Subject: Model donkey cart for the museum shop

We run the shop of a farm museum. Visitors keep asking for a keepsake of the carts in our yard, so we want a painted wooden model of a two-wheeled donkey cart, sold as an indoor ornament. We expect to sell 60 a year, in batches of ten or twenty.

It should have an open box with a flared top, two long shafts, and two twelve-spoked wheels with black tyres. On the real carts, extra boards deepen the box. Ours must lift off by hand, without tools, and go back on. Please paint the top boards and wheels orange and the rest blue.

With its shafts down, the cart must fit a shelf bay 400 mm long, 210 mm deep and 230 mm high. On an open table it should also stand tipped back, shafts in the air. Keep it under 0.7 kg, since it is sold by post.

People will draw it along a table by the shafts. Empty, it should follow a pull of less than 1 N and turn on the spot without skidding. We will fill the box with up to 1 kg of wrapped sweets, spread evenly, and it must stay standing with its shafts down. We hang a fine harness chain on each shaft. Its links are 5 mm across, and they should slide at least 30 mm along the shaft. A 20 N tug on a wheel, or on the fittings that hold the chains and the top boards, must not pull anything off. It will live in heated rooms.

A two-person woodworking shop will make it. They cannot pay for any tool dearer than a drill jig, and they can give each cart about four hours at the bench. Each cart may cost us 300 dollars to make, paint included.

---

**What the brief comes down to**

The loads are small: 10 N of sweets, about 6 N of cart, and a 20 N tug on a wheel or fitting. Proportion, balance and bench time will settle more sizes than strength does.

The bay sets the scale. I draw the cart 353 mm long with its shafts down, 184 wide and 201 high. Scaled up to fill the 400 mm length, it would be 208 wide and 228 high, with about 2 mm to spare each way. Its mass would grow by 1.133³ = 1.45, from about 0.6 to almost 0.9 kg. So the smaller scale stays.

**Standing two ways on one frame**

A prop for each pose would be one more thing to fold and lose. Instead, the two shafts run the full length under the box. Their noses are one rest and their tails the other, with the wheels as the second support each time.

Each shaft is 11 mm square beech, 369 long. With a tyre radius of 66.5, the noses touch the table when the cart leans 17° forward, and the tails when it leans 61° back. The tails reach 88 behind the axle, so they land while the box is still about 20 mm clear.

I estimate the centre of mass at 14 ahead of the axle and 29 above it. Shafts down, that puts it 14 cos 17° + 29 sin 17° = 22 mm ahead of the axle. Tipped back, it is 29 sin 61° − 14 cos 61° = about 19 mm behind. Both poses are stable. The middle of the box sits 6 mm ahead of the axle, so an even load also keeps the noses down.

**Turning on the spot**

Wheels fixed to a turning axle would have to skid in a tight turn. I fix the axle and let each wheel turn on it.

The axle is 8 mm steel bar in two plywood brackets under the floor. A cross pin through one bracket centres it and takes side thrust, and glue in both stops rattle. The hubs are bored 8.2, with 0.8 of end float. Each runs between two washers, since a bare outer pin would bear on the nylon along two lines about 4 mm long, and scrape it as the wheel turns. The outer pin holes still have 3 mm of bar beyond them. Rolling drag at the bearings is about 5.8 N × 0.3 × 4/66.5 = 0.1 N.

With 8 N on each wheel, 40 mm outboard of its bracket, the bending moment is 320 N·mm. About 29 mm³ of section modulus is left at a 2 mm cross hole, so the stress is 11 MPa. Standard washers and room for cross holes decide the 8 mm, not strength.

**Twelve spokes without a mould**

Built-up wheels need 24 spokes a cart. At five minutes each, that is half the bench time. Routed plywood is cheap to cut, but a 3 mm spoke has plies running across it, and every opening needs filling and sanding. A mould is far dearer than a drill jig, and there are only 120 wheels a year to carry it.

So the wheel is sintered in one piece from PA12 nylon, tumbled, bored and painted. I allow about 45 dollars each, still to be confirmed. It is the dearest piece, and two take 90 of the 300 dollars; I chose it because it saves the most labour.

The spokes are 3 mm thick seen from the side, and 15 deep along the axle at the hub, tapering to 10. Their edges are rounded, which leaves a section modulus of about 99 mm³ at the hub. A 20 N side pull at the tyre on one spoke alone gives 20 × 56.5 / 99 = 11 MPa.

The tyre is 18 × 3 rubber strip off the roll, cemented round the rim and cut where its ends butt.

**Top boards that lift off**

Pegs between the two tiers would sit in 6 mm edges, and a 3 mm peg leaves only 1.5 mm of wood on each side. That will do for a glued dowel, but it is thin for a joint that is pulled apart again and again. Instead, four stakes are fixed to the upper sides and drop through wire staples on the lower sides.

This settles the shape of the box. If the lower sides flared at 16° too, the legs on opposite sides would lean apart. A straight lift would then close the gaps by 0.29 mm per millimetre and jam within about 3 mm. So the lower sides stand upright, only the upper ones flare, and the stakes are cranked at the seam. Their legs have 0.6 mm of play each way lengthwise and 0.5 outward.

The tyre's top is 66.5 above the axle and the seam is at 70, so the flare starts above the wheels. Tyre and stake are 6.7 apart. With all float, tilt and stake play taken up, more than 5 mm remains.

**Boards and joints**

Sides, ends and stakes are beech, routed or sawn from strip, with the grain lengthwise. End grain glues badly, so the end boards sit in housings in the sides. The upper housings taper to nothing at the top edge, where a groove would show.

The floor is 4 mm plywood, glued on a 4.6 mm ledge along each shaft, and it ties the shafts together. The brackets are plywood too, since solid wood would have short grain somewhere round the axle hole.

**Loops for the chain**

Each shaft carries a wire staple with 6.25 mm beneath it and 46.5 between its legs. A 20 N pull at mid-span stresses the 1.5 mm wire to between 360 and 725 MPa, depending on how firmly the legs are held. Soft wire would stay bent, so both kinds of staple are stainless spring wire, which yields only above 1000 MPa. They are pressed into 1.4 mm holes.

**Bought parts**

Rubber strip, 2 × 18 spring pins, M8 washers, 2 × 16 wood screws, 3 × 12 dowels, 1 mm nails and panel pins.

**Order of assembly**

1. Paint the pieces, washers included, each in one colour, with glue faces and bearings masked.
2. Press the stake staples into the loose lower sides. Glue up the lower box, dowel it to the shafts, and drop in the floor.
3. Glue and screw the brackets into the corners of floor and shafts.
4. Slide the axle through, then fit its centring pin and the inner wheel pins, which would not pass the bracket holes. Let thin glue run into the brackets.
5. Press in the chain staples. Rub all the wire staples dull, and paint them and the floor screws blue.
6. Build the top frame and lower it through its staples.
7. Add inner washers, wheels with their tyres, outer washers and outer pins. Touch in the pins and nails.

**Check against the brief**

- *Bay, 400 × 210 × 230:* met, at 353 × 184 × 201. Tipped back it is about 324 high, so that pose needs the open table.
- *Under 0.7 kg:* met by calculation. Wood 0.31, wheels 0.14, tyres 0.05 and steel 0.09 make about 0.6 kg.
- *Two poses:* met, with the margins above.
- *Pull under 1 N:* 0.1 N at the bearings; tyre drag is to be tested.
- *Turning on the spot:* met; the wheels turn independently.
- *1 kg of sweets, spread:* met for balance. The box holds about 1.1 litres level full, so 1 kg would have to pack at 0.9 kg a litre, which loose wrapped sweets seldom do. Weigh a boxful before release; if the shop needs the whole 1 kg, the boards must be deeper. A 1 kg lump centred more than 13 mm behind the axle (5.8 × 22 / 10) tips the cart back.
- *Chain:* met; a 5 mm link slides about 40 mm.
- *20 N tug:* wheel met by calculation, with 11 MPa in a spoke, where sintered PA12 bears about 45, and (320 + 20 × 66.5) / 29 = 57 MPa in the axle, which yields at about 400. The staples' grip is to be tested; it needs up to 0.7 MPa round one leg of a chain staple, when the link is at that end, and 0.47 round the stake staples' legs.
- *Boards off without tools:* met as drawn, with about 0.4 mm of play at the tightest, in the staples' bends; the first painted cart must show that paint and glue-up leave enough. Only their weight holds them down, so the cart must be carried upright by its shafts or lower box.
- *Colours:* met. The wire staples, washers and floor screws would show as bright steel, so they are painted blue too; how long the paint lasts under chain and stakes is to be tested.
- *Heated rooms:* not shown. Sides and ends shrink alike, but the stakes are glued across the grain; those joints and the staples' grip are to be tested after drying.
- *Four hours at the bench:* to be tested on the first batch.
- *300 dollars:* not costed. One-piece wheels, strip tyres, bent wire and the absence of moulds serve it. Labour, wood, bought parts, paint and a wire-bending jig, which may cost no more than a drill jig, must still be priced.

One more trade-off: free-running hubs let the tyre shake by up to 1.9 mm in all.

design.py (build123d, millimetres) builds the pieces and their assembly, and ends with product, the parts list, where each made piece names the folder of its shop programs. Its other words: bodies: what moves as one, the first standing still; joins: how the copies of a body hold; joints: a tree, each at 0 in the pose drawn; loose: taken away before the rest moves; rolls: how it runs on the floor; rocks: how it rocks; order: each copy with the way it comes from, and how far; show: about six seconds of the product at work; along: threaded on before the wire is fixed; in_place: wound, tied or threaded where it sits; carries: the load of its use; yearly: how many are made in a year; spec: the ratings, loads, sizes and flows of such a product.

FILE: design.py
"""Model donkey cart. Sizes count from the axle with the shafts level: x to the tail, z up."""
from math import asin, atan2, cos, degrees, hypot, pi, radians, sin, tan

from build123d import *


# Shafts
shaft_size = 11  # square
shaft_y = 43  # centre line
nose_x, tail_x = -281, 88
nose_r, nose_width, nose_taper = 5, 7, 18
tail_bevel, tail_side_bevel = 4, 2
shaft_chamfer, chamfer_x, tail_chamfer_x, chamfer_runout = 2, -134, 74, 6
deck_z = 28  # top of the shafts

# Box
box_x = -6  # its middle
board = 6
flare, rake = 16, 20  # lean of the upper sides and of all end boards
lower_height = 42
lower_foot, lower_top, lower_nose, lower_cove = 74, 91, 11, 45  # half lengths; straight and hollow of the ends
upper_width = 38
upper_foot, upper_top, upper_nose, upper_cove = 92, 109, 8, 60
end_x = 85  # outer face of the end boards, at the seam
seam_break = 1
housing_depth, housing_play = 2, 0.3
housing_runout = 4  # the upper housings diminish at this angle, to nothing at the top edge
floor_thick, floor_play = 4, 0.4  # play all round
plaque_length, plaque_height, plaque_thick, plaque_clip = 48, 22, 3, 7

# Stakes
stake_x, stake_width, stake_depth = 54, 7, 8
stake_reach, stake_drop, stake_bevel = 37, 56, 6  # up the upper side; below the seam; length of the top's bevel
stake_lead, lead_angle = 2, 30  # the foot is pointed on all four sides, to find its staple
stake_play = 0.8  # to lower side and shaft, so that the top boards lift off

# Wire staples
wire, wire_bend = 1.5, 3
wire_hole = 1.4  # the legs are pressed home to the holes' floors, which set their height
staple_span, staple_z = 11, 32  # z above the shafts
staple_sunk, staple_play = 4.5, 0.7  # play over the stake
harness_x, harness_span, harness_rise = -225, 48, 7
harness_sunk = 6

# Running gear
axle_d, axle_length = 8, 184
bracket_thick, bracket_r, bracket_spread, bracket_hole = 9, 11, 17, 8.15
wheel_y = 73
hub_d, hub_length, hub_chamfer = 20, 24, 1
bore_d, bore_chamfer = 8.2, 0.5  # runs on the axle
rim_d, rim_width, rim_lip, rim_inside_d = 127, 18, 2.5, 108
lip_round, ridge_round, spoke_blend = 2, 3, 0.8
spokes, spoke_thick, spoke_root, spoke_tip = 12, 3, 15, 10  # root and tip: depth along the axle
tyre_thick, tyre_seam, seam_angle = 3, 0.2, 30
tyre_glue = 0.05
end_float = 0.8

# Fasteners
linch_d, linch_length, linch_angle = 2, 18, 20  # ISO 8752 spring pin, in a drilled hole of its nominal size
linch_wall, linch_slot, linch_grip = 0.4, 0.2, 0.05  # it is 0.3 over size when free, and is drawn 0.05 over
washer_d, washer_bore, washer_thick = 16, 8.4, 1.6  # ISO 7089 M8
dowel_d, dowel_length, dowel_hole, dowel_x = 3, 12, 3.1, 40
screw_d, screw_length, screw_x, screw_pilot, screw_clear = 2, 16, 10, 1.4, 2.2
nail_head, nail_head_height, nail_z = 2.5, 0.5, 28  # z up the board
nail_d, nail_length, nail_pilot = 1, 15, 0.8
end_pilot_from, end_pilot_depth = 5, 9.5  # along the nail
pin_length, pin_zs = 12, (16, 26)  # panel pins of the nails' gauge, from inside into each stake
hole_spare = 0.5  # under dowels, screws and pins

# What follows from these
tan_flare, tan_rake = tan(radians(flare)), tan(radians(rake))
seam_z = deck_z + lower_height
side_offset = (shaft_size - board) / 2  # the lower sides stand flush with the outside of the shafts
side_y = shaft_y + side_offset
inner_y, outer_y = side_y - board / 2, side_y + board / 2
end_run = board / cos(radians(rake))  # an end board's thickness, on the level
end_foot_x = end_x - lower_height * tan_rake
lower_end_length = 2 * (inner_y + housing_depth)
upper_housing_depth = upper_width * tan(radians(housing_runout))  # at the lower edge
mitre = flare - housing_runout
top_edge = Vector(-board, upper_width).rotate(Axis.Z, -flare)  # of an upper side, inside
upper_end_foot = outer_y + top_edge.X - top_edge.Y * tan(radians(mitre))  # half length
housing_skew = sin(radians(flare)) * tan_rake  # of a raked end to a flared side
lower_housing = (end_foot_x - end_run / 2, rake, board + housing_play)  # middle at the lower edge, lean, width
upper_housing = (end_x - end_run / 2 + (board - upper_housing_depth / 2) * housing_skew, degrees(atan2(tan_rake, hypot(1, tan_flare))),
                 board + housing_play + upper_housing_depth * housing_skew)
floor_half, floor_width = end_foot_x - end_run - floor_play, 2 * (inner_y - floor_play)
bracket_y = shaft_y - shaft_size / 2 - bracket_thick / 2
bracket_pin = Rot(0, linch_angle, 0) * Pos(0, 0, -bracket_r)  # either bracket can take the pin that locates the axle
stake_back = stake_play + stake_depth
staple_rise = stake_back + staple_play + wire / 2
dowel_depth = dowel_length / 2 + hole_spare
pilot_depth = screw_length - floor_thick + hole_spare
screw_spots = [(x - box_x, y) for y in (-bracket_y, bracket_y) for x in (-screw_x, screw_x)]
staple_holes = [x + leg for x in (-stake_x, stake_x) for leg in (-staple_span / 2, staple_span / 2)]
harness_holes = [harness_x - harness_span / 2, harness_x + harness_span / 2]
chamfer_stations = [(nose_x, chamfer_x, chamfer_x + chamfer_runout), (tail_x, tail_chamfer_x, tail_chamfer_x - chamfer_runout)]
shaft_dowels = [(box_x + x, y) for x in (-dowel_x, dowel_x) for y in (-side_offset, side_offset)]
nail_bite_z = Vector((end_pilot_from + nail_length) / 2, nail_z).rotate(Axis.Z, flare).Y  # halfway along its hold in the end board
nail_x = round(end_x - end_run / 2 + nail_bite_z * tan_rake, 1)
nail_spots = [(-nail_x, nail_z), (nail_x, nail_z)]
end_pilots = [Pos(nail_x - end_x, side * outer_y, 0) * Rot(-side * flare, 0, 0) * Pos(0, -side * end_pilot_from, nail_z) * Rot(-side * 90, 0, 0) for side in (-1, 1)]
pin_spots = [(x, z) for x in (-stake_x, stake_x) for z in pin_zs]
stake_pilots = [Rot(0, 0, -flare) * Pos(0, z, 0) * Rot(0, -90, 0) for z in pin_zs]
washer_ys = [wheel_y - (hub_length + end_float) / 2 - washer_thick, wheel_y + (hub_length + end_float) / 2]  # one on each side of the hub
linch_ys = [side * y for side in (-1, 1) for y in (washer_ys[0] - linch_d / 2, washer_ys[1] + washer_thick + linch_d / 2)]
axle_holes = [*linch_ys, -bracket_y]
lip_r = rim_d / 2 - rim_lip
ridge = rim_width / 2 - (lip_r - rim_inside_d / 2)  # half width of the band between the rim's 45 degree cones
spoke_end_r = rim_inside_d / 2 + spoke_tip / 2 - ridge  # where a spoke's edge runs into the cone
spoke_slope = (spoke_root - spoke_tip) / 2 / (spoke_end_r - hub_d / 2)
tyre_r = rim_d / 2 + tyre_glue + tyre_thick
tyre_length = round(pi * (2 * tyre_r - tyre_thick) - tyre_seam)
nose_centre = (nose_x + nose_r, deck_z - shaft_size + nose_r)
tail_corner = (tail_x, deck_z - shaft_size + tail_bevel)
droop = degrees(asin((tyre_r - nose_r) / hypot(*nose_centre)) + atan2(nose_centre[1], -nose_centre[0]))  # noses on the table
tip_back = degrees(asin(tyre_r / hypot(*tail_corner)) + atan2(tail_corner[1], tail_corner[0]))  # tails on the table


def spoke_edge(r):
    """How far a spoke's edge stands from the wheel's middle plane at radius r."""
    return spoke_root / 2 - (r - hub_d / 2) * spoke_slope


def drilled(d, depth):
    """A blind hole along -z, ending in the drill's point."""
    with BuildPart() as hole:
        with BuildSketch(Plane.XZ):
            Polygon((0, 0), (0, -depth - 0.3 * d), (d / 2, -depth), (d / 2, 0), align=None)
        revolve(axis=Axis.Z)
    return hole.part


def side_outline(foot, top, height, nose, cove):
    """A side board's face: longer at the top, with a hollow cut under a straight nose at each end."""
    with BuildSketch() as outline:
        with BuildLine():
            Line((0, 0), (foot, 0))
            RadiusArc((foot, 0), (top, height - nose), cove)
            Polyline((top, height - nose), (top, height), (0, height))
            mirror(about=Plane.YZ)
        make_face()
    return outline.sketch


def housings(x, lean, width):
    """The two grooves across a side board that take the end boards."""
    with BuildSketch() as grooves:
        with Locations((x, 0)):
            Rectangle(width, 3 * lower_height, rotation=-lean)
        mirror(about=Plane.YZ)
    return grooves.sketch


def stake_outline():
    """Cranked: its head follows the upper side, and its leg drops upright past the lower side."""
    peak, shoulder = (Vector(v).rotate(Axis.Z, -flare) for v in ((0, stake_reach), (stake_depth, stake_reach - stake_bevel)))
    knee_z = shoulder.Y - (shoulder.X - stake_back) / tan_flare
    with BuildSketch() as outline:
        Polygon((stake_play, -stake_drop), (stake_back, -stake_drop), (stake_back, knee_z), shoulder, peak, (stake_play, stake_play / tan_flare), align=None)
    return outline.sketch


def plaque_outline():
    with BuildSketch() as outline:
        Rectangle(plaque_length, plaque_height)
        chamfer(outline.vertices(), plaque_clip)
    return outline.sketch


def bracket_outline():
    """A round lobe about the axle, with flanks that spread up to the floor."""
    tangent = Vector(bracket_r, 0).rotate(Axis.Z, -bracket_spread)
    top = tangent.X + (deck_z - tangent.Y) * tan(radians(bracket_spread))
    with BuildSketch() as outline:
        with BuildLine():
            Polyline((0, deck_z), (top, deck_z), tangent)
            RadiusArc(tangent, (0, -bracket_r), bracket_r)
            mirror(about=Plane.YZ)
        make_face()
    return outline.sketch


def rim_section():
    """Flat under the tyre; inside, two cones rise to a rounded ridge."""
    half = [(rim_d / 2, rim_width / 2), (lip_r, rim_width / 2), (rim_inside_d / 2, ridge)]
    with BuildSketch() as section:
        Polygon(*half, *[(r, -z) for r, z in reversed(half)], align=None)
        ridge_corners, lip_corners, _ = section.vertices().group_by(Axis.X)
        fillet(ridge_corners, ridge_round)
        fillet(lip_corners, lip_round)
    return section.sketch


def lower_end_section():
    return [(0, 0), (lower_height * tan_rake, lower_height), (lower_height * tan_rake - end_run, lower_height), (-end_run, 0)]


def upper_end_section():
    x, z = upper_width * sin(radians(rake)), upper_width * cos(radians(rake))
    return [(0, 0), (x, z), (x - board * cos(radians(rake)), z + board * sin(radians(rake))),
            (seam_break * tan_rake - end_run, seam_break), (seam_break - end_run, 0)]


def upper_side_section():
    """Its lower edge is bevelled to stand level, and broken inside, along the seam."""
    return [(0, 0), (board - seam_break, -(board - seam_break) * tan_flare), (board, seam_break - board * tan_flare), (board, upper_width), (0, upper_width)]


def make_shaft():
    with BuildPart() as part:
        with BuildSketch(Plane.XZ) as side:
            with Locations((nose_x, 0)):
                Rectangle(tail_x - nose_x, shaft_size, align=(Align.MIN, Align.CENTER))
            fillet(side.vertices().group_by(Axis.X)[0], nose_r)
            chamfer(side.vertices().group_by(Axis.X)[-1], tail_bevel)
        extrude(amount=shaft_size / 2, both=True)
        with BuildSketch():  # nose and tail narrow
            Polygon((nose_x, nose_width / 2), (nose_x + nose_taper, shaft_size / 2), (nose_x, shaft_size / 2), align=None)
            Polygon((tail_x, shaft_size / 2 - tail_side_bevel), (tail_x, shaft_size / 2), (tail_x - tail_bevel, shaft_size / 2), align=None)
            mirror(about=Plane.XZ)
        extrude(amount=shaft_size, both=True, mode=Mode.SUBTRACT)
        for stations in chamfer_stations:  # stopped chamfers on the fore part and the tail
            for corner in GridLocations(1, 1, 2, 2).locations:
                for x, across in zip(stations, (shaft_size, shaft_size, shaft_size + shaft_chamfer)):
                    with BuildSketch(Plane.YZ.offset(x)), Locations(corner.position * across):
                        RegularPolygon(shaft_chamfer, 4)
                loft(ruled=True, mode=Mode.SUBTRACT)
        with Locations([(x, 0, shaft_size / 2) for x in harness_holes]):
            add(drilled(wire_hole, harness_sunk), mode=Mode.SUBTRACT)
        with Locations([(x, y, shaft_size / 2) for x, y in shaft_dowels]):  # for either hand: the floor covers the spare pair
            add(drilled(dowel_hole, dowel_depth), mode=Mode.SUBTRACT)
    return part.part


def make_lower_side():
    with BuildPart() as part:
        with BuildSketch(Plane.XZ):
            add(side_outline(lower_foot, lower_top, lower_height, lower_nose, lower_cove))
        extrude(amount=board / 2, both=True)
        with BuildSketch(Plane.XZ.offset(-board / 2)):
            add(housings(*lower_housing))
        extrude(amount=housing_depth, mode=Mode.SUBTRACT)
        with Locations(Plane.XZ.offset(board / 2)), Locations([(x, staple_z) for x in staple_holes]):
            add(drilled(wire_hole, staple_sunk), mode=Mode.SUBTRACT)
        with Locations(-Plane.XY), Locations((-dowel_x, 0), (dowel_x, 0)):
            add(drilled(dowel_hole, dowel_depth), mode=Mode.SUBTRACT)
    return part.part


def make_lower_end():
    with BuildPart() as part:
        with BuildSketch(Plane.XZ):
            Polygon(*lower_end_section(), align=None)
        extrude(amount=lower_end_length / 2, both=True)
    return part.part


def make_floor():
    with BuildPart() as part:
        with BuildSketch(Plane.XZ):
            top = floor_half + floor_thick * tan_rake
            Polygon((-floor_half, 0), (floor_half, 0), (top, floor_thick), (-top, floor_thick), align=None)
        extrude(amount=floor_width / 2, both=True)
        with Locations([(x, y, floor_thick) for x, y in screw_spots]):
            CounterSinkHole(screw_clear / 2, screw_d, counter_sink_angle=90)
    return part.part


def make_upper_side():
    with BuildPart() as grooves:
        with BuildSketch(Plane.XZ):
            add(housings(*upper_housing))
        extrude(amount=-board)
        split(bisect_by=Plane((0, board - upper_housing_depth, 0), z_dir=(0, upper_width, -upper_housing_depth)))
    with BuildPart() as part:
        with BuildSketch(Plane.YZ):
            Polygon(*upper_side_section(), align=None)
        extrude(amount=upper_top, both=True)
        with BuildSketch(Plane.XZ):
            add(side_outline(upper_foot, upper_top, upper_width, upper_nose, upper_cove))
            Rectangle(2 * upper_foot, board, align=(Align.CENTER, Align.MAX))
        extrude(amount=-board, mode=Mode.INTERSECT)
        add(grooves.part, mode=Mode.SUBTRACT)
        with Locations(Plane.XZ), Locations(nail_spots + pin_spots):
            Hole(nail_pilot / 2)
    return part.part


def make_upper_end():
    with BuildPart() as part:
        with BuildSketch(Plane.XZ):
            Polygon(*upper_end_section(), align=None)
        extrude(amount=upper_end_foot + upper_width, both=True)
        for side in (-1, 1):  # ends mitred to the housings' floors
            split(bisect_by=Plane((0, side * upper_end_foot, 0), z_dir=(0, -side, tan(radians(mitre)))))
        with Locations(end_pilots):
            add(drilled(nail_pilot, end_pilot_depth), mode=Mode.SUBTRACT)
    return part.part


def make_plaque():
    with BuildPart() as part:
        extrude(plaque_outline(), plaque_thick)
    return part.part


def make_stake():
    with BuildPart() as part:
        extrude(stake_outline(), stake_width / 2, both=True)
        foot = part.faces().sort_by(Axis.Y)[0]
        chamfer(foot.edges(), stake_lead, stake_lead / tan(radians(lead_angle)), reference=foot)
        with Locations(stake_pilots):
            add(drilled(nail_pilot, pin_length - board), mode=Mode.SUBTRACT)
    return part.part


def make_bracket():
    with BuildPart() as part:
        with BuildSketch(Plane.XZ):
            add(bracket_outline())
            Circle(bracket_hole / 2, mode=Mode.SUBTRACT)
        extrude(amount=bracket_thick / 2, both=True)
        with Locations((-screw_x, 0, deck_z), (screw_x, 0, deck_z)):
            add(drilled(screw_pilot, pilot_depth), mode=Mode.SUBTRACT)
        with Locations(bracket_pin * Rot(180, 0, 0)):
            add(drilled(linch_d, linch_length + hole_spare), mode=Mode.SUBTRACT)
    return part.part


def make_axle():
    """Bright steel bar; a pin goes through it in one bracket, and on each side of each hub."""
    with BuildPart() as part:
        Cylinder(axle_d / 2, axle_length, rotation=(90, 0, 0))
        with Locations([(0, y, 0) for y in axle_holes]):
            Hole(linch_d / 2)
    return part.part


def make_wheel():
    """Hub, blade spokes and rim in one piece; it runs free on the axle."""
    with BuildPart() as spoke:
        for r in (hub_d / 2 - spoke_thick, lip_r):
            with BuildSketch(Plane.YZ.offset(r)):
                SlotOverall(2 * spoke_edge(r), spoke_thick, rotation=90)
        loft(ruled=True)
    with BuildPart() as part:
        with BuildSketch(Plane.XZ) as section:
            Rectangle(hub_d / 2, hub_length, align=(Align.MIN, Align.CENTER))
            chamfer(section.vertices().group_by(Axis.X)[-1], hub_chamfer)
            add(rim_section())
        revolve(axis=Axis.Z)
        with PolarLocations(0, spokes):
            add(spoke.part)
        fillet(part.edges(Select.NEW), spoke_blend)
        Hole(bore_d / 2)
        chamfer(part.edges(Select.LAST).filter_by(GeomType.CIRCLE), bore_chamfer)
    return part.part


def make_tyre():
    """Stock rubber strip, wound cold onto the cemented rim and cut with a knife where its ends butt."""
    with BuildPart() as part:
        with BuildSketch():
            Circle(tyre_r)
            Circle(tyre_r - tyre_thick, mode=Mode.SUBTRACT)
            Rectangle(tyre_seam, 2 * tyre_r, align=(Align.CENTER, Align.MIN), mode=Mode.SUBTRACT)
        extrude(amount=rim_width / 2, both=True)
    return part.part


def staple(span, rise, sunk):
    """A square U of wire, its legs sunk below z = 0."""
    with BuildPart() as part:
        with BuildLine(Plane.XZ):
            FilletPolyline((-span / 2, -sunk), (-span / 2, rise), (span / 2, rise), (span / 2, -sunk), radius=wire_bend)
        with BuildSketch(Plane((-span / 2, 0, -sunk))):
            Circle(wire / 2)
        sweep()
    return part.part


def make_stake_staple():
    return staple(staple_span, staple_rise, staple_sunk)


def make_harness_staple():
    return staple(harness_span, harness_rise, harness_sunk)


def rod(d, length):
    with BuildPart() as part:
        Cylinder(d / 2, length, align=(Align.CENTER, Align.CENTER, Align.MIN))
        chamfer(part.edges().filter_by(GeomType.CIRCLE), d / 10)
    return part.part


def make_linch_pin():
    """Its slot faces sideways, away from the washer."""
    with BuildPart() as part:
        add(rod(linch_d + linch_grip, linch_length))
        Hole(linch_d / 2 - linch_wall)
        Box(linch_d, linch_slot, linch_length, align=(Align.MIN, Align.CENTER, Align.MIN), mode=Mode.SUBTRACT)
    return part.part


def make_panel_pin():
    return rod(nail_d, pin_length)


def make_dowel():
    return rod(dowel_d, dowel_length)


def make_washer():
    with BuildPart() as part:
        with BuildSketch():
            Circle(washer_d / 2)
            Circle(washer_bore / 2, mode=Mode.SUBTRACT)
        extrude(amount=washer_thick)
    return part.part


def make_screw():
    r = screw_d / 2
    with BuildPart() as part:
        with BuildSketch(Plane.XZ):
            Polygon((0, 0), (0, -screw_length), (r / 10, -screw_length), (r, 1.2 * screw_d - screw_length), (r, -r), (2 * r, 0), align=None)
        revolve(axis=Axis.Z)
    return part.part


def make_nail():
    with BuildPart() as part:
        Cylinder(nail_head / 2, nail_head_height, align=(Align.CENTER, Align.CENTER, Align.MIN))
        fillet(part.edges().sort_by(Axis.Z)[-1], 0.8 * nail_head_height)
        Cylinder(nail_d / 2, nail_length, align=(Align.CENTER, Align.CENTER, Align.MAX))
    return part.part


cart = Pos(0, 0, tyre_r) * Rot(0, -droop, 0)
halves = [cart * Pos(box_x, 0, 0) * Rot(0, 0, turn) for turn in (0, 180)]  # near side and tail; far side and front
upper_sides = [half * Pos(0, -outer_y, seam_z) * Rot(flare, 0, 0) for half in halves]
axle_ends = [cart * Rot(90, 0, 0), cart * Rot(-90, 0, 180)]  # z points out along the axle

if __name__ == "__main__":
    shaft, bracket, wheel, tyre, stake = make_shaft(), make_bracket(), make_wheel(), make_tyre(), make_stake()
    lower_side, lower_end, upper_side, upper_end = make_lower_side(), make_lower_end(), make_upper_side(), make_upper_end()
    stake_staple, harness_staple, panel_pin = make_stake_staple(), make_harness_staple(), make_panel_pin()
    washer, linch_pin, dowel, screw, nail = make_washer(), make_linch_pin(), make_dowel(), make_screw(), make_nail()
    assembly = Compound(children=[
        *[cart * Pos(0, y, deck_z - shaft_size / 2) * shaft for y in (-shaft_y, shaft_y)],  # Shaft
        *[cart * Pos(harness_x, y, deck_z) * harness_staple for y in (-shaft_y, shaft_y)],  # Harness staple
        *[cart * Pos(x, y, deck_z - dowel_length / 2) * dowel for y in (-side_y, side_y) for x in (box_x - dowel_x, box_x + dowel_x)],  # Dowel
        *[half * Pos(0, -side_y, deck_z) * lower_side for half in halves],  # Lower side
        *[half * Pos(end_foot_x, 0, deck_z) * lower_end for half in halves],  # Lower end
        halves[0] * Pos(0, 0, deck_z) * make_floor(),  # Floor-1
        *[cart * Pos(0, y, 0) * bracket for y in (-bracket_y, bracket_y)],  # Axle bracket
        *[halves[0] * Pos(x, y, deck_z + floor_thick) * screw for x, y in screw_spots],  # Screw
        *[half * Pos(x, -outer_y, deck_z + staple_z) * Rot(90, 0, 0) * stake_staple for half in halves for x in (-stake_x, stake_x)],  # Stake staple
        *[place * upper_side for place in upper_sides],  # Upper side
        *[half * Pos(end_x, 0, seam_z) * upper_end for half in halves],  # Upper end
        *[place * Pos(x, 0, z) * Rot(90, 0, 0) * nail for place in upper_sides for x, z in nail_spots],  # Nail
        *[place * Pos(x, board, z) * Rot(90, 0, 0) * panel_pin for place in upper_sides for x, z in pin_spots],  # Panel pin
        halves[1] * Pos(end_x, 0, seam_z) * Rot(0, rake, 0) * Pos(0, 0, upper_width / 2) * Rot(0, 90, 90) * make_plaque(),  # Plaque-1
        *[half * Pos(x, -outer_y, seam_z) * Rot(90, -90, 0) * stake for half in halves for x in (-stake_x, stake_x)],  # Stake
        cart * Rot(0, linch_angle, 0) * make_axle(),  # Axle-1
        *[cart * Rot(0, linch_angle, 0) * Pos(0, y, -linch_length / 2) * linch_pin for y in linch_ys],  # Linch pin
        cart * Pos(0, -bracket_y, 0) * bracket_pin * linch_pin,  # Axle pin-1
        *[end * Pos(0, 0, y) * washer for y in washer_ys for end in axle_ends],  # Washer
        *[end * Pos(0, 0, wheel_y) * wheel for end in axle_ends],  # Wheel
        *[end * Pos(0, 0, wheel_y) * Rot(0, 0, seam_angle) * tyre for end in axle_ends],  # Tyre
    ])

orange, blue = "#f26a1e paint", "#14306e paint"
up, back = cart.z_axis.direction, cart.x_axis.direction
near, far = Vector(0, -1, 0), Vector(0, 1, 0)
pin_way = (cart * Rot(0, linch_angle, 0)).z_axis.direction
inward = [place.y_axis.direction for place in upper_sides]
axle_at = [0, 0, tyre_r]


def copies(name, count):
    return [f"{name}-{n + 1}" for n in range(count)]


product = {
    "name": "Model donkey cart",
    "yearly": 60,

    "pieces": {
        "Shaft": {"folder": "shaft", "material": "beech", "finish": blue},
        "Lower side": {"folder": "lower_side", "material": "beech", "finish": blue},
        "Lower end": {"folder": "lower_end", "material": "beech", "finish": blue},
        "Floor": {"folder": "floor", "material": "plywood", "finish": blue},
        "Axle bracket": {"folder": "axle_bracket", "material": "plywood", "finish": blue},
        "Axle": {"folder": "axle", "material": "free-cutting steel 11SMnPb30", "finish": blue},
        "Upper side": {"folder": "upper_side", "material": "beech", "finish": orange},
        "Upper end": {"folder": "upper_end", "material": "beech", "finish": orange},
        "Plaque": {"folder": "plaque", "material": "beech", "finish": orange},
        "Stake": {"folder": "stake", "material": "beech", "finish": orange},
        "Wheel": {"folder": "wheel", "material": "PA12", "finish": orange},
        "Tyre": {"bought": f"solid rubber strip {rim_width} x {tyre_thick}, off the roll, {tyre_length} long", "material": "rubber NR", "finish": "black rubber"},
        "Stake staple": {"folder": "stake_staple", "material": "stainless spring steel 301", "finish": blue},
        "Harness staple": {"folder": "harness_staple", "material": "stainless spring steel 301", "finish": blue},
        "Linch pin": {"bought": f"slotted spring pin ISO 8752 {linch_d} x {linch_length}", "material": "spring steel", "finish": blue},
        "Axle pin": {"bought": f"slotted spring pin ISO 8752 {linch_d} x {linch_length}", "material": "spring steel", "finish": blue},
        "Washer": {"bought": f"ISO7089 M{axle_d}", "material": "steel", "finish": blue},
        "Screw": {"bought": f"WOOD {screw_d}x{screw_length}", "material": "steel", "finish": blue},
        "Dowel": {"bought": f"beech dowel {dowel_d} x {dowel_length}", "material": "beech", "finish": "beech"},
        "Nail": {"bought": f"round-head nail {nail_d} x {nail_length}", "material": "steel", "finish": orange},
        "Panel pin": {"bought": f"headless nail {nail_d} x {pin_length}", "material": "steel", "finish": orange},
        # Pins, nails, screws and staples go in bright, and are touched in with paint after fitting
    },
    "bodies": {
        "frame": copies("Shaft", 2),
        "top boards": [*copies("Upper side", 2), *copies("Upper end", 2), *copies("Stake", 4), *copies("Nail", 4), *copies("Panel pin", 8), "Plaque-1"],
        "near wheel": ["Wheel-1", "Tyre-1"],
        "far wheel": ["Wheel-2", "Tyre-2"],
    },
    "joins": [  # glue: PVA between wood, contact cement under the tyres, cyanoacrylate wicked in round the pinned axle
        *[[f"{a}-{n}", f"{b}-{n}", "glue"] for n in (1, 2) for a, b in (("Lower side", "Shaft"), ("Axle bracket", "Shaft"), ("Tyre", "Wheel"))],
        *[[f"{tier} end-{m}", f"{tier} side-{n}", "glue"] for tier in ("Lower", "Upper") for m in (1, 2) for n in (1, 2)],
        *[["Floor-1", copy, "glue"] for name in ("Shaft", "Axle bracket") for copy in copies(name, 2)],
        *[[f"Dowel-{n + 1}", f"{name}-{n // 2 + 1}", "glue"] for n in range(4) for name in ("Shaft", "Lower side")],
        *[[f"Stake-{n + 1}", f"Upper side-{n // 2 + 1}", "glue"] for n in range(4)],
        *[[f"Stake staple-{n + 1}", f"Lower side-{n // 2 + 1}", "press"] for n in range(4)],
        *[[f"Harness staple-{n}", f"Shaft-{n}", "press"] for n in (1, 2)],
        *[["Axle pin-1", copy, "press"] for copy in ("Axle-1", "Axle bracket-1")],
        *[["Axle-1", copy, "glue"] for copy in copies("Axle bracket", 2)],
        *[[copy, "Axle-1", "press"] for copy in copies("Linch pin", 4)],
        *[[f"Nail-{n + 1}", copy, "press"] for n, end in enumerate((2, 1, 1, 2)) for copy in (f"Upper side-{n // 2 + 1}", f"Upper end-{end}")],  # in tight pilots
        *[[f"Panel pin-{n + 1}", copy, "press"] for n in range(8) for copy in (f"Upper side-{n // 4 + 1}", f"Stake-{n // 2 + 1}")],
        ["Plaque-1", "Upper end-2", "glue"],
    ],
    "joints": [
        {"name": "near wheel", "type": "hinge", "on": "frame", "moves": "near wheel", "at": axle_at, "axis": far},
        {"name": "far wheel", "type": "hinge", "on": "frame", "moves": "far wheel", "at": axle_at, "axis": far},
        {"name": "lift", "type": "slide", "on": "frame", "moves": "top boards", "at": (halves[0] * Pos(0, 0, seam_z)).position,
         "axis": up, "range": [0, stake_drop + 10], "loose": True},
    ],
    "rolls": {"along": [-1, 0, 0], "wheels": [["near wheel", "Tyre-1"], ["far wheel", "Tyre-2"]]},  # drawn by hand, with the shafts lifted
    # It has no runners: it tips about its axle, and rests on the shafts' noses at one end and on their tails at the other
    "rocks": {"axis": far, "centre": axle_at, "range": [0, int(droop + tip_back)]},
    "order": [
        {"put": copies("Shaft", 2)},
        {"put": copies("Dowel", 4), "from": up, "travel": 20},
        *[{"group": f"lower side {n}", "steps": [
            {"put": [f"Lower side-{n}"]},
            {"put": copies("Stake staple", 2 * n)[-2:], "from": way, "travel": 20}]} for n, way in ((1, near), (2, far))],
        {"group": "box", "steps": [
            {"put": ["@lower side 1"]},
            {"put": copies("Lower end", 2), "from": far, "travel": 20},
            {"put": ["@lower side 2"], "from": far, "travel": 20}]},
        {"put": ["@box"], "from": up, "travel": 30},
        {"put": ["Floor-1"], "from": up, "travel": 60},
        *[step for n, inside in ((1, far), (2, near)) for step in (  # one at a time, into the corner of floor and shaft
            {"put": [f"Axle bracket-{n}"], "from": (inside - up).normalized(), "travel": 30},
            {"put": copies("Screw", 2 * n)[-2:], "from": up, "travel": 70})],
        {"put": ["Axle-1"], "from": near, "travel": 140},
        {"put": ["Axle pin-1", "Linch pin-1", "Linch pin-3"], "from": -pin_way, "travel": 25},
        {"put": copies("Harness staple", 2), "from": up, "travel": 20},
        *[{"group": f"side {n}", "steps": [
            {"put": [f"Upper side-{n}"]},
            {"put": copies("Stake", 2 * n)[-2:], "from": -inward[n - 1], "travel": 20},
            {"put": copies("Panel pin", 4 * n)[-4:], "from": inward[n - 1], "travel": 20}]} for n in (1, 2)],
        {"group": "top", "steps": [
            {"put": ["@side 1"]},
            {"put": copies("Upper end", 2), "from": far, "travel": 20},
            {"put": ["@side 2"], "from": far, "travel": 20},
            {"put": ["Nail-1", "Nail-2"], "from": -inward[0], "travel": 20},
            {"put": ["Nail-3", "Nail-4"], "from": -inward[1], "travel": 20},
            {"put": ["Plaque-1"], "from": -back, "travel": 20}]},
        {"put": ["@top"], "from": up, "travel": 70},
        *[step for n, way in ((1, near), (2, far)) for step in (
            {"put": [f"Washer-{n}"], "from": way, "travel": 45},
            {"group": f"wheel {n}", "steps": [{"put": [f"Wheel-{n}"]}, {"put": [f"Tyre-{n}"], "in_place": "wound"}]},
            {"put": [f"@wheel {n}"], "from": way, "travel": 45},
            {"put": [f"Washer-{n + 2}"], "from": way, "travel": 20})],
        {"put": ["Linch pin-2", "Linch pin-4"], "from": pin_way, "travel": 20},
    ],
    "show": [
        {"move": {"rock": droop}, "seconds": 0.8},
        {"move": {"roll": 250}, "seconds": 2},
        {"move": {"rock": int(droop + tip_back)}, "seconds": 1},
        {"move": {"rock": 0}, "seconds": 1},
        {"move": {"lift": stake_drop}, "seconds": 0.8},
        {"move": {"lift": 0}, "seconds": 0.8},
    ],
    "carries": [{"on": ["Floor-1"], "newtons": 10}],
    "spec": {"size": [400, 180, 190], "grams": 500, "loads": [
        {"on": "Harness staple-1", "newtons": 20, "way": up},
        {"on": "Stake staple-1", "newtons": 20, "way": near},
        {"on": "Wheel-1", "newtons": 20, "way": near}]},
}
